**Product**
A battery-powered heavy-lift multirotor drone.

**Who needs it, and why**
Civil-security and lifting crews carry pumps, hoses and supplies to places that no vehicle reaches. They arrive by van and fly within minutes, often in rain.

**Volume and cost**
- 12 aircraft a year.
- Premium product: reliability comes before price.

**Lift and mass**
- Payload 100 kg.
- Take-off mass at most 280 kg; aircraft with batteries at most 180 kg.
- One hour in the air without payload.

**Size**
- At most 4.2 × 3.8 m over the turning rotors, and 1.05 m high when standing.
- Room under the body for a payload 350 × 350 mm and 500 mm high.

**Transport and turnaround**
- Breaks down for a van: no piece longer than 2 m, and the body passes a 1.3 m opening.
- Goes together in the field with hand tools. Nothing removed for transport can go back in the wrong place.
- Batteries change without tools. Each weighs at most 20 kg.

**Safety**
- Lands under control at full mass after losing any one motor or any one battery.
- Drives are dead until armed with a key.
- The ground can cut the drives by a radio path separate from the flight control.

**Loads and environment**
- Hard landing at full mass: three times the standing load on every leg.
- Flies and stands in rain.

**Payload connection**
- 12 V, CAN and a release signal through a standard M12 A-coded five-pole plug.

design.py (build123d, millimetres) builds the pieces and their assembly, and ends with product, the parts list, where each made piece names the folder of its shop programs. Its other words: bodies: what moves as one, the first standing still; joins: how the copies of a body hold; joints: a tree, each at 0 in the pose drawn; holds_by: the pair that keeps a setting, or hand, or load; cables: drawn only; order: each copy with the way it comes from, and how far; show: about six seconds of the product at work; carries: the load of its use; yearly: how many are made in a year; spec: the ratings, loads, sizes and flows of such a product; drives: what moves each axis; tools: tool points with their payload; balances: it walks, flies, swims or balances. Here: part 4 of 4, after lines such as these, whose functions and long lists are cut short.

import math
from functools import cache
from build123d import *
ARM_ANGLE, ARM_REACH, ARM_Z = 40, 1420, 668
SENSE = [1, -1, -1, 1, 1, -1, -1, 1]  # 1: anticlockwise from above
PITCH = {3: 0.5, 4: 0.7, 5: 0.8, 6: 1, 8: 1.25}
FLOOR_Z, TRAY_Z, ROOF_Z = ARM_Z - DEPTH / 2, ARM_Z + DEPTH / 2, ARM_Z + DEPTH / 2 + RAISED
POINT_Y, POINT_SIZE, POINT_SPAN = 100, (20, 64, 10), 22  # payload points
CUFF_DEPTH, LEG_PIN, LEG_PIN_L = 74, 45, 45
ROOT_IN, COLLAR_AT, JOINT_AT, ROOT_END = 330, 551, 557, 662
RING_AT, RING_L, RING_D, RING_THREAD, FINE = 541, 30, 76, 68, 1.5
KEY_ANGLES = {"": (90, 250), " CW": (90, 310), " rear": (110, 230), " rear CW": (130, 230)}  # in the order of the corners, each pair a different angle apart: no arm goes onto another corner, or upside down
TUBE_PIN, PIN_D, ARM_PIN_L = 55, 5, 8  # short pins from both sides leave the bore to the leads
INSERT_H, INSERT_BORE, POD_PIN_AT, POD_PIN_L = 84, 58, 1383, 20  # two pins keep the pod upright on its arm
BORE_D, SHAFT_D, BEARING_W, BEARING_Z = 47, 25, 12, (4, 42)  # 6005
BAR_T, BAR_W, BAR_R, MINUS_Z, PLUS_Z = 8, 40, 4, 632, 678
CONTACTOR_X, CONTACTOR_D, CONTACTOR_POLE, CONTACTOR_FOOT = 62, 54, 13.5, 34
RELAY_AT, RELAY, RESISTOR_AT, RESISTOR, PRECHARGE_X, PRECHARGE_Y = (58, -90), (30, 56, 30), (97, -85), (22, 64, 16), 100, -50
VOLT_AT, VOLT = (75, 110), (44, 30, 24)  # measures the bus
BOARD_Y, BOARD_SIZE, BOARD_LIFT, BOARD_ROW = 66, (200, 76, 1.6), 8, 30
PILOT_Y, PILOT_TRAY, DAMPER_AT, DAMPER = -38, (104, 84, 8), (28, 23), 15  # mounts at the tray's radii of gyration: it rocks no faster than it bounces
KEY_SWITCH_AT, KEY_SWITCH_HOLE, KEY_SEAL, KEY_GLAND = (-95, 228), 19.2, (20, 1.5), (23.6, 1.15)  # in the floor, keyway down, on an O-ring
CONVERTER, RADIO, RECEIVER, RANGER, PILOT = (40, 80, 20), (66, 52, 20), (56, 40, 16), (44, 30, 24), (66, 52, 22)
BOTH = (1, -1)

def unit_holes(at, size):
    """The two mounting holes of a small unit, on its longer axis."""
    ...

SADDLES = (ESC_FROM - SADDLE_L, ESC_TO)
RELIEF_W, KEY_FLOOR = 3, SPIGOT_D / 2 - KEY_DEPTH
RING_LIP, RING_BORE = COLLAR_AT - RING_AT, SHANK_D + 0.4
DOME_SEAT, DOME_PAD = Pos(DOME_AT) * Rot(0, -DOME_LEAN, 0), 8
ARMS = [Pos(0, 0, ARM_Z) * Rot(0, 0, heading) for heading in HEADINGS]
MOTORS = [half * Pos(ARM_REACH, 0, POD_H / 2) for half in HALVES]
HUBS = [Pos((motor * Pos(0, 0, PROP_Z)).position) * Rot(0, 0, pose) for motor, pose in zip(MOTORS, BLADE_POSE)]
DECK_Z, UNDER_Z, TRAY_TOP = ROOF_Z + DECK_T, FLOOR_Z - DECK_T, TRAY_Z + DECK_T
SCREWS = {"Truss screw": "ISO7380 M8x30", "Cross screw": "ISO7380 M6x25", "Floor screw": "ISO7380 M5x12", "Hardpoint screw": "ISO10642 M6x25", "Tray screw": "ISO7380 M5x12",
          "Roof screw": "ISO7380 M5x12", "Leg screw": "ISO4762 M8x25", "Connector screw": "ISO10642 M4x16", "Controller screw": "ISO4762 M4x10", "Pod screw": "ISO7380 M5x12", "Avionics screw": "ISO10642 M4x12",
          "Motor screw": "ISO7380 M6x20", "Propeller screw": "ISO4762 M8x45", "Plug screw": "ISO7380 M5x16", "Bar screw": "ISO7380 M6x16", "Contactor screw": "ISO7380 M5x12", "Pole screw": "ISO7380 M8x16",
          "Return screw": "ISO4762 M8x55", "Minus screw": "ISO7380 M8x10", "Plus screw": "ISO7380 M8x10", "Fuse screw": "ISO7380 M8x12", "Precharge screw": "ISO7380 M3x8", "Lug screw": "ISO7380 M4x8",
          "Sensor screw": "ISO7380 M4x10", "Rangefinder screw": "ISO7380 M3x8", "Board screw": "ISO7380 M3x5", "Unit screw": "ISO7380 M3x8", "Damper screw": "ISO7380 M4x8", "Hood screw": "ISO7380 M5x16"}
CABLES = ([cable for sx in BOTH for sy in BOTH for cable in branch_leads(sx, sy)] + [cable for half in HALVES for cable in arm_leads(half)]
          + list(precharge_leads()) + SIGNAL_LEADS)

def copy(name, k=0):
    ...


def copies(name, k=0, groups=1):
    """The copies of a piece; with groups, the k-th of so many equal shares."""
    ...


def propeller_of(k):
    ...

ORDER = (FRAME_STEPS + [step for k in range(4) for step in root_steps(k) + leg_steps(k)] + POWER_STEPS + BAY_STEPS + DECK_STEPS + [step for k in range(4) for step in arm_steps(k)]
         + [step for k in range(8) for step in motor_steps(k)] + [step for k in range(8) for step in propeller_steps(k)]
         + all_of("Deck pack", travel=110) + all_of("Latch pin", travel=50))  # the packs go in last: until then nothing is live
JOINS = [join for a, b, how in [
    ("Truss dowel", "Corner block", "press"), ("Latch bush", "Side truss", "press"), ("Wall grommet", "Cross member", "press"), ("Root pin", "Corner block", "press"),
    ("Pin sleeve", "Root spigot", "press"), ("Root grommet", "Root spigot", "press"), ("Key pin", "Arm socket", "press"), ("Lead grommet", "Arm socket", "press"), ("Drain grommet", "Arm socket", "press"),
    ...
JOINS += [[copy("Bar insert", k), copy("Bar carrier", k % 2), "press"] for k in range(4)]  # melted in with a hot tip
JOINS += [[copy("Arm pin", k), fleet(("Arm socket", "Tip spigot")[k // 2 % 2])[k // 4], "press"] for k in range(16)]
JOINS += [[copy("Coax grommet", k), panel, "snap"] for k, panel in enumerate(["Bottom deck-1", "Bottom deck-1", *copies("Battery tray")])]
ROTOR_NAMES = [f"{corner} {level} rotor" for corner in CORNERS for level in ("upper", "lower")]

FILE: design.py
ROTOR_PIECES = ["Bell", "Magnet ring", "Shaft", "Bearing inner ring", "Inner spacer", "Locknut", "Propeller plate", "Propeller screw"]
ALLOY, BLUE, GREY, BLACK, STEEL = "aluminium 7075-T6", "#2a6f9e anodised", "#75736f anodised", "#222325 anodised", "stainless steel"
SHEET = "aluminium 6061-T6"


def made(name, material, finish, **more):
    return {name: {"folder": name.lower().replace(" ", "_"), "material": material, "finish": finish, **more}}


def bought(name, what, material, finish, grams, **more):
    return {name: {"bought": what, "material": material, "finish": finish, "grams": grams, **more}}


def thread(d, start, end, male=False, pitch=None):
    return {"male": male, "d": d, "pitch": pitch or PITCH[d], "from": list(start), "to": list(end)}


def threads_below(m, spots, depth):
    return [thread(m, (x, y, 0), (x, y, depth)) for x, y in spots]


def small_unit(name, what, size, finish, grams):
    return bought(name, what, "aluminium", finish, grams, threads=threads_below(3, unit_holes((0, 0), size), 6))


MOTOR = "frameless brushless outrunner motor 176 x 28, 36 slots, 30 poles, N42SH magnets, 100 V, 7 kW, 13 kW peak, potted, with three leads of 16 mm2"
SWITCH = "sealed panel key switch 19 mm, IP67, shuttered keyway, 2 positions, maintained, key trapped when on, 2 NO gold-plated, 12 V 5 A"
P_CLIP = "long-legged P-clip 22 mm, band 12 wide, rubber-lined steel, M5 at 19 from the bundle"
PIECES = {name: entry for piece in [
    *[made(name, ALLOY, BLUE) for name in ("Corner block", "End truss", "Side truss", "Cross member")],
    made("Bottom deck", SHEET, BLUE), made("Top deck", SHEET, BLUE), made("Battery tray", SHEET, BLACK),
    made("Avionics tray", "stainless steel 304", STEEL),  # with the flight controller 0.66 kg: it bounces and rocks at 11 Hz, and the rotors hover at 20 Hz or more
    made("Hardpoint", "stainless steel 304", STEEL), made("Leg socket", ALLOY, BLACK), made("Foot", "PA12", "#6f6f70 plastic"), made("Sole", "rubber EPDM", "black rubber"),
    *[made("Root spigot" + corner, ALLOY, GREY) for corner in KEY_ANGLES], made("Pin sleeve", ALLOY, "aluminium"),
    made("Lock ring", ALLOY, GREY, threads=[thread(RING_THREAD, (0, 0, RING_L), (0, 0, RING_LIP + 4), pitch=FINE)]),
    *[made("Arm socket" + corner, ALLOY, GREY, threads=[thread(RING_THREAD, (0, 0, 0), (0, 0, SADDLES[0] - JOINT_AT - RELIEF_W), True, FINE)]) for corner in KEY_ANGLES],
    *[made(name, "rubber EPDM", "black rubber") for name in ("Lead grommet", "Drain grommet", "Motor grommet", "Root grommet", "Wall grommet", "Cable comb")], made("Tip spigot", "aluminium 6061-T6", "aluminium"), made("Pod insert", "aluminium 6061-T6", "aluminium"),
    made("Pod tube", "aluminium 6061-T6", "#62615e anodised"), *[made(name, ALLOY, BLACK) for name in ("Motor flange", "Motor base", "Bell", "Propeller plate")],
    made("Shaft", "stainless steel 420", STEEL), made("Outer spacer", ALLOY, "aluminium"), made("Inner spacer", ALLOY, "aluminium"),
    *[made(name, "copper", "tin") for name in ("Plus bar", "Minus bar", "Inlet bar", "Return post", "Fuse terminal")],
    *[made(name, "PA12", "black plastic") for name in ("Bar carrier", "Pack plug", "Lead guard")], *[made(name, "phenolic laminate", "black plastic") for name in ("Bar guard", "Frame connector", "Arm connector")],
    made("Hood", "PA12", "#55545a paint"), *[made(name, "foam", "black rubber") for name in ("Hood gasket", "Plug gasket")], made("Supervisor board", "FR4", "green"),
    # The tubes are bought by the length, and cut and drilled in the bonding jig
    bought("Arm tube", "roll-wrapped carbon tube 60 x 54 x 600", "carbon fibre", "#575654 plastic", 500), bought("Leg tube", "roll-wrapped carbon tube 40 x 30 x 695", "carbon fibre", "#4a4b4c plastic", 590),
    *[bought(f"Propeller {hand}", f"carbon propeller 63 x 22 inch, {hand}, 4 x M8 on 52", "carbon fibre", "#4c4e54 plastic", 900) for hand in ("CCW", "CW")],
    bought("Stator core", MOTOR, "laminated silicon steel", "steel", 1690), bought("Windings", MOTOR, "copper, potted", "copper", 1100),
    bought("Magnet ring", MOTOR, "steel ring with neodymium magnets", "nickel", 820),
    {"Bearing outer ring": {"bought": "BEARING 6005"}, "Bearing inner ring": {"bought": "BEARING 6005"}},
    bought("Circlip", "bore circlip DIN 472 47 x 1.75, groove 49.5 x 1.85", "spring steel", "blackened spring steel", 6.5, flexible=True),
    bought("Locknut", "self-locking bearing nut KM5, M25 x 1.5", "stainless steel 304", STEEL, 30, threads=[thread(SHAFT_D, (0, 0, 0), (0, 0, -7), pitch=FINE)]),
    bought("Speed controller", "brushless speed controller 24S 110 V, 150 A, 300 A peak, isolated pulse input and CAN, potted, sealed bullet sockets", "aluminium", "#c9c8c6 paint", 680),
    bought("Socket contact", "bullet socket 8 mm, gold-plated, solder cup for 16 mm2, 150 A, 300 A for 10 s", "copper, gold-plated", "gold", 8),
    bought("Pin contact", "bullet pin 8 mm with sprung leaves, gold-plated, solder cup for 16 mm2, 150 A, 300 A for 10 s", "copper, gold-plated", "gold", 18),
    bought("Signal socket", "round fixed socket, size 0B, 5 poles, 6.5 A 250 V (EGG.0B.305)", "brass", "nickel", 5),
    bought("Signal plug", "round fixed plug without latch, size 0B, 5 poles, 6.5 A 250 V (FAG.0B.305)", "brass", "nickel", 5),
    bought("Monitor plug", "round fixed plug without latch, size 0B, 6 poles, 2.5 A 250 V (FAG.0B.306)", "brass", "nickel", 5),
    bought("Clip band", P_CLIP, "steel", "zinc steel", 8.6), bought("Clip liner", P_CLIP, "rubber", "black rubber", 2.3, flexible=True),
    bought("Latch pin", "ball lock pin 8 x 40, round handle, stainless, 28 kN double shear", "stainless steel 304", "black plastic", 30.7),
    bought("Latch bush", "hardened drill bush DIN 179 8.05 x 12 x 10", "hardened stainless steel", "ground steel", 4.9),
    bought("Safety pin", "detent pin 8 x 70 with sprung ball and knob, stainless, 30 kN double shear", "stainless steel 304", "black plastic", 48),
    {"Root pin": {"bought": "ISO2338 10x26"}, "Key pin": {"bought": "ISO2338 6x10"}, "O-ring": {"bought": "ORING 52x2.5"}, "Switch seal": {"bought": "ORING 20x1.5"}},
    bought("Truss dowel", "hardened dowel pin 8 m6 x 24, steel, ISO 8734", "hardened steel, 60 HRC", "ground steel", 9.47),
    *[bought(name, f"slotted spring pin ISO 8752 5 x {length}, heavy duty, 17.54 kN", "stainless steel 420", "blackened steel", round(0.092 * length, 2))
      for name, length in (("Arm pin", ARM_PIN_L), ("Leg pin", LEG_PIN_L), ("Pod pin", POD_PIN_L))],
    bought("Deck pack", "lithium battery pack 24S 88.8 V 30 Ah 25 C, with 630 A fuse, protection, monitor and thermistors", "lithium cells in a carbon case", "#33343a plastic", 17000),
    bought("Plug contact", "pin contact 10 mm with M8 stud, 300 A, 600 A for 30 s", "copper, silver-plated", "silver", 22, threads=[thread(8, (0, 0, 0), (0, 0, 0.5 - BAR_T), True)]),
    bought("Coax grommet", "push-in rubber grommet, bore 3.5, hole 8, panel 4 mm", "rubber EPDM", "black rubber", 0.5, flexible=True),
    bought("Contactor", "sealed DC contactor 500 A 900 V, 600 A for 5 min, 12 V coil with economiser, 3.8 A to pull in", "PA6-GF30", "black plastic", 450,
           threads=[thread(8, (side * CONTACTOR_POLE, 0, PLUS_Z - FLOOR_Z), (side * CONTACTOR_POLE, 0, PLUS_Z - FLOOR_Z - 12)) for side in BOTH] + threads_below(5, [(0, side * CONTACTOR_FOOT) for side in BOTH], 10)),
    bought("Fuse", "bolt-down fuse 150 A 125 V DC, M8 at 51", "copper, tinned", "tin", 18), bought("Current sensor", "Hall current sensor for a busbar 40 x 8, 800 A, 5 V", "PBT-GF30", "blue plastic", 90),
    bought("Arm lug", "bare ring terminal 16 mm2, M8", "copper, tinned", "tin", 6), bought("Precharge lug", "bare ring terminal 2.5 mm2, M4", "copper, tinned", "tin", 1.2),
    small_unit("Precharge relay", "sealed DC relay 10 A 450 V, 12 V coil", RELAY, "black plastic", 80), small_unit("Precharge resistor", "wirewound resistor 12 ohm 50 W in an aluminium case", RESISTOR, "aluminium", 45),
    small_unit("Voltage sensor", "isolated voltage transducer 150 V DC with fused inputs, 5 V supply", VOLT, "blue plastic", 50),
    bought("Payload socket", "sealed panel socket with M16 x 1.5 shank, for an A-coded M12 plug of 5 poles, 4 A", "brass, nickel plated", "nickel", 21, threads=[thread(16, (0, 0, 0), (0, 0, -15), True, FINE)]),
    bought("Payload nut", "hex lock nut M16x1.5, 19 across flats, 3 high", "brass", "nickel", 2.8, threads=[thread(16, (0, 0, 0), (0, 0, 3), pitch=FINE)]),
    small_unit("Heading receiver", "satellite heading receiver for two antennas, 5 V 2 W, serial", RECEIVER, "black paint", 60),
    small_unit("Converter", "isolated DC converter 60-120 V to 12 V 100 W", CONVERTER, "aluminium", 150), small_unit("Data radio", "data radio 40 km, 12 V 8 W, serial", RADIO, "black paint", 120),
    small_unit("Cut receiver", "flight termination radio receiver, two separate outputs, 5 V 1 W", RECEIVER, "#b02820 paint", 50), small_unit("Rangefinder", "sealed laser rangefinder 100 m, IP67, 5 V 1 W, serial", RANGER, "black paint", 45),
    bought("Flight controller", "flight controller with three inertial units and barometer, two supply inputs, three CAN and three serial ports, 5 V 4 W", "aluminium", "#d86a1c paint", 110),
    bought("Satellite antenna", "helical RTK satellite antenna with receiver, 5 V 1 W, M12 stud with base seal", "ASA", "#e2e2e0 plastic", 110, threads=[thread(12, (0, 0, 0), (0, 0, -DOME_PAD - 5), True, 1)]),
    bought("Antenna nut", "hex lock nut M12x1, 15 across flats, 2.5 high", "brass", "nickel", 2, threads=[thread(12, (0, 0, 0), (0, 0, 2.5), pitch=1)]),
    bought("Stub antenna", "helical satellite stub antenna, M6 stud, side lead", "ASA", "#38363a plastic", 55, threads=[thread(6, (0, 0, 0), (0, 0, -9), True)]),
    bought("Whip antenna", "whip antenna 868 MHz, M5 stud, side lead", "TPU", "black plastic", 22, threads=[thread(5, (0, 0, 0), (0, 0, -12), True)]),
    bought("Key switch", SWITCH, "zinc alloy", "chrome", 30, threads=[thread(19, (0, 0, 0), (0, 0, -14), True, 1)]), bought("Arming key", SWITCH, "brass", "nickel", 15),
    bought("Switch nut", "hex lock nut M19x1, 22 across flats, 2.5 high", "brass", "nickel", 3, threads=[thread(19, (0, 0, 0), (0, 0, 2.5), pitch=1)]),
    bought("Damper", "silicone gel mount 15 x 15 M4, two tapped holes, 0.8 N/mm", "silicone gel and steel", "black rubber", 7, threads=[thread(4, (0, 0, 0), (0, 0, 5)), thread(4, (0, 0, DAMPER), (0, 0, DAMPER - 5))]),
    bought("Standoff", "hexagon standoff M3 x 8, female-female, 5.5 across flats, brass", "brass", "brass", 1.4, threads=[thread(3, (0, 0, end), (0, 0, BOARD_LIFT / 2)) for end in (0, BOARD_LIFT)]),
    {"Ring screw": {"bought": "ISO4026 M5x6"}, "Bar insert": {"bought": "INSERT M6x8"}, "Carrier screw": {"bought": "TAPPING 4.2x16"}, "Terminal screw": {"bought": "TAPPING 4.2x19"},
     "Guard screw": {"bought": "TAPPING 4.2x16"}, "Clip screw": {"bought": "TAPPING 4.8x16"}},
    {name: {"bought": size, "material": "stainless steel 304", "finish": "blackened steel"} for name, size in SCREWS.items()},
] for name, entry in piece.items()}

product = {
    "name": "Heavy-lift coaxial octocopter",
    "yearly": 12,
    "pieces": PIECES,
    "bodies": {"frame": ["Bottom deck-1"], "arming key": ["Arming key-1"],
               **{rotor: [propeller_of(k)] + [name for piece in ROTOR_PIECES for name in copies(piece, k, 8)] for k, rotor in enumerate(ROTOR_NAMES)}},
    "joins": JOINS,
    # The arms come off at their couplings and the packs lift out; both are locked in flight and count as part of the frame
    "joints": [{"name": rotor, "type": "hinge", "on": "frame", "moves": rotor, "at": list(hub.position), "axis": [0, 0, sense]} for rotor, hub, sense in zip(ROTOR_NAMES, HUBS, SENSE)]
              + [{"name": "arming key", "type": "hinge", "on": "frame", "moves": "arming key", "at": [*KEY_SWITCH_AT, UNDER_Z], "axis": [0, 0, 1], "range": [0, 90], "holds_by": ["Key switch-1", "Arming key-1"]}],
    "drives": [{"joint": rotor, "by": [copy("Stator core", k), copy("Magnet ring", k)], "rated": 36, "peak": 55, "speed": 2200 * 6, "brake": False} for k, rotor in enumerate(ROTOR_NAMES)],
    "tools": [{"on": "Hardpoint-1", "at": [0, 0, UNDER_Z - POINT_SIZE[2]], "payload_kg": 100}],
    "balances": True,
    "carries": [{"on": copies("Hardpoint"), "newtons": 981}],
    "cables": CABLES,
    "order": ORDER,
    "show": [{"move": {"arming key": 90}, "seconds": 0.7}, {"move": {rotor: 180 for rotor in ROTOR_NAMES}, "seconds": 1.3, "steady": True},
             {"move": {rotor: 1800 for rotor in ROTOR_NAMES}, "seconds": 4, "steady": True}],
    "spec": {"grams": 180000, "size": [None, None, 930], "volts": 88.8, "watts": 47000,
             # Peak thrust of each rotor of a pair, and of both on their pod; the four arms are alike
             "loads": [{"on": copy("Motor flange", k), "newtons": 650, "way": [0, 0, 1], "at": list(MOTORS[k].position)} for k in range(2)]
                      + [{"on": "Pod tube-1", "newtons": 1300, "way": [0, 0, 1], "at": list((ARMS[0] * Pos(ARM_REACH, 0, 0)).position)}]},
}
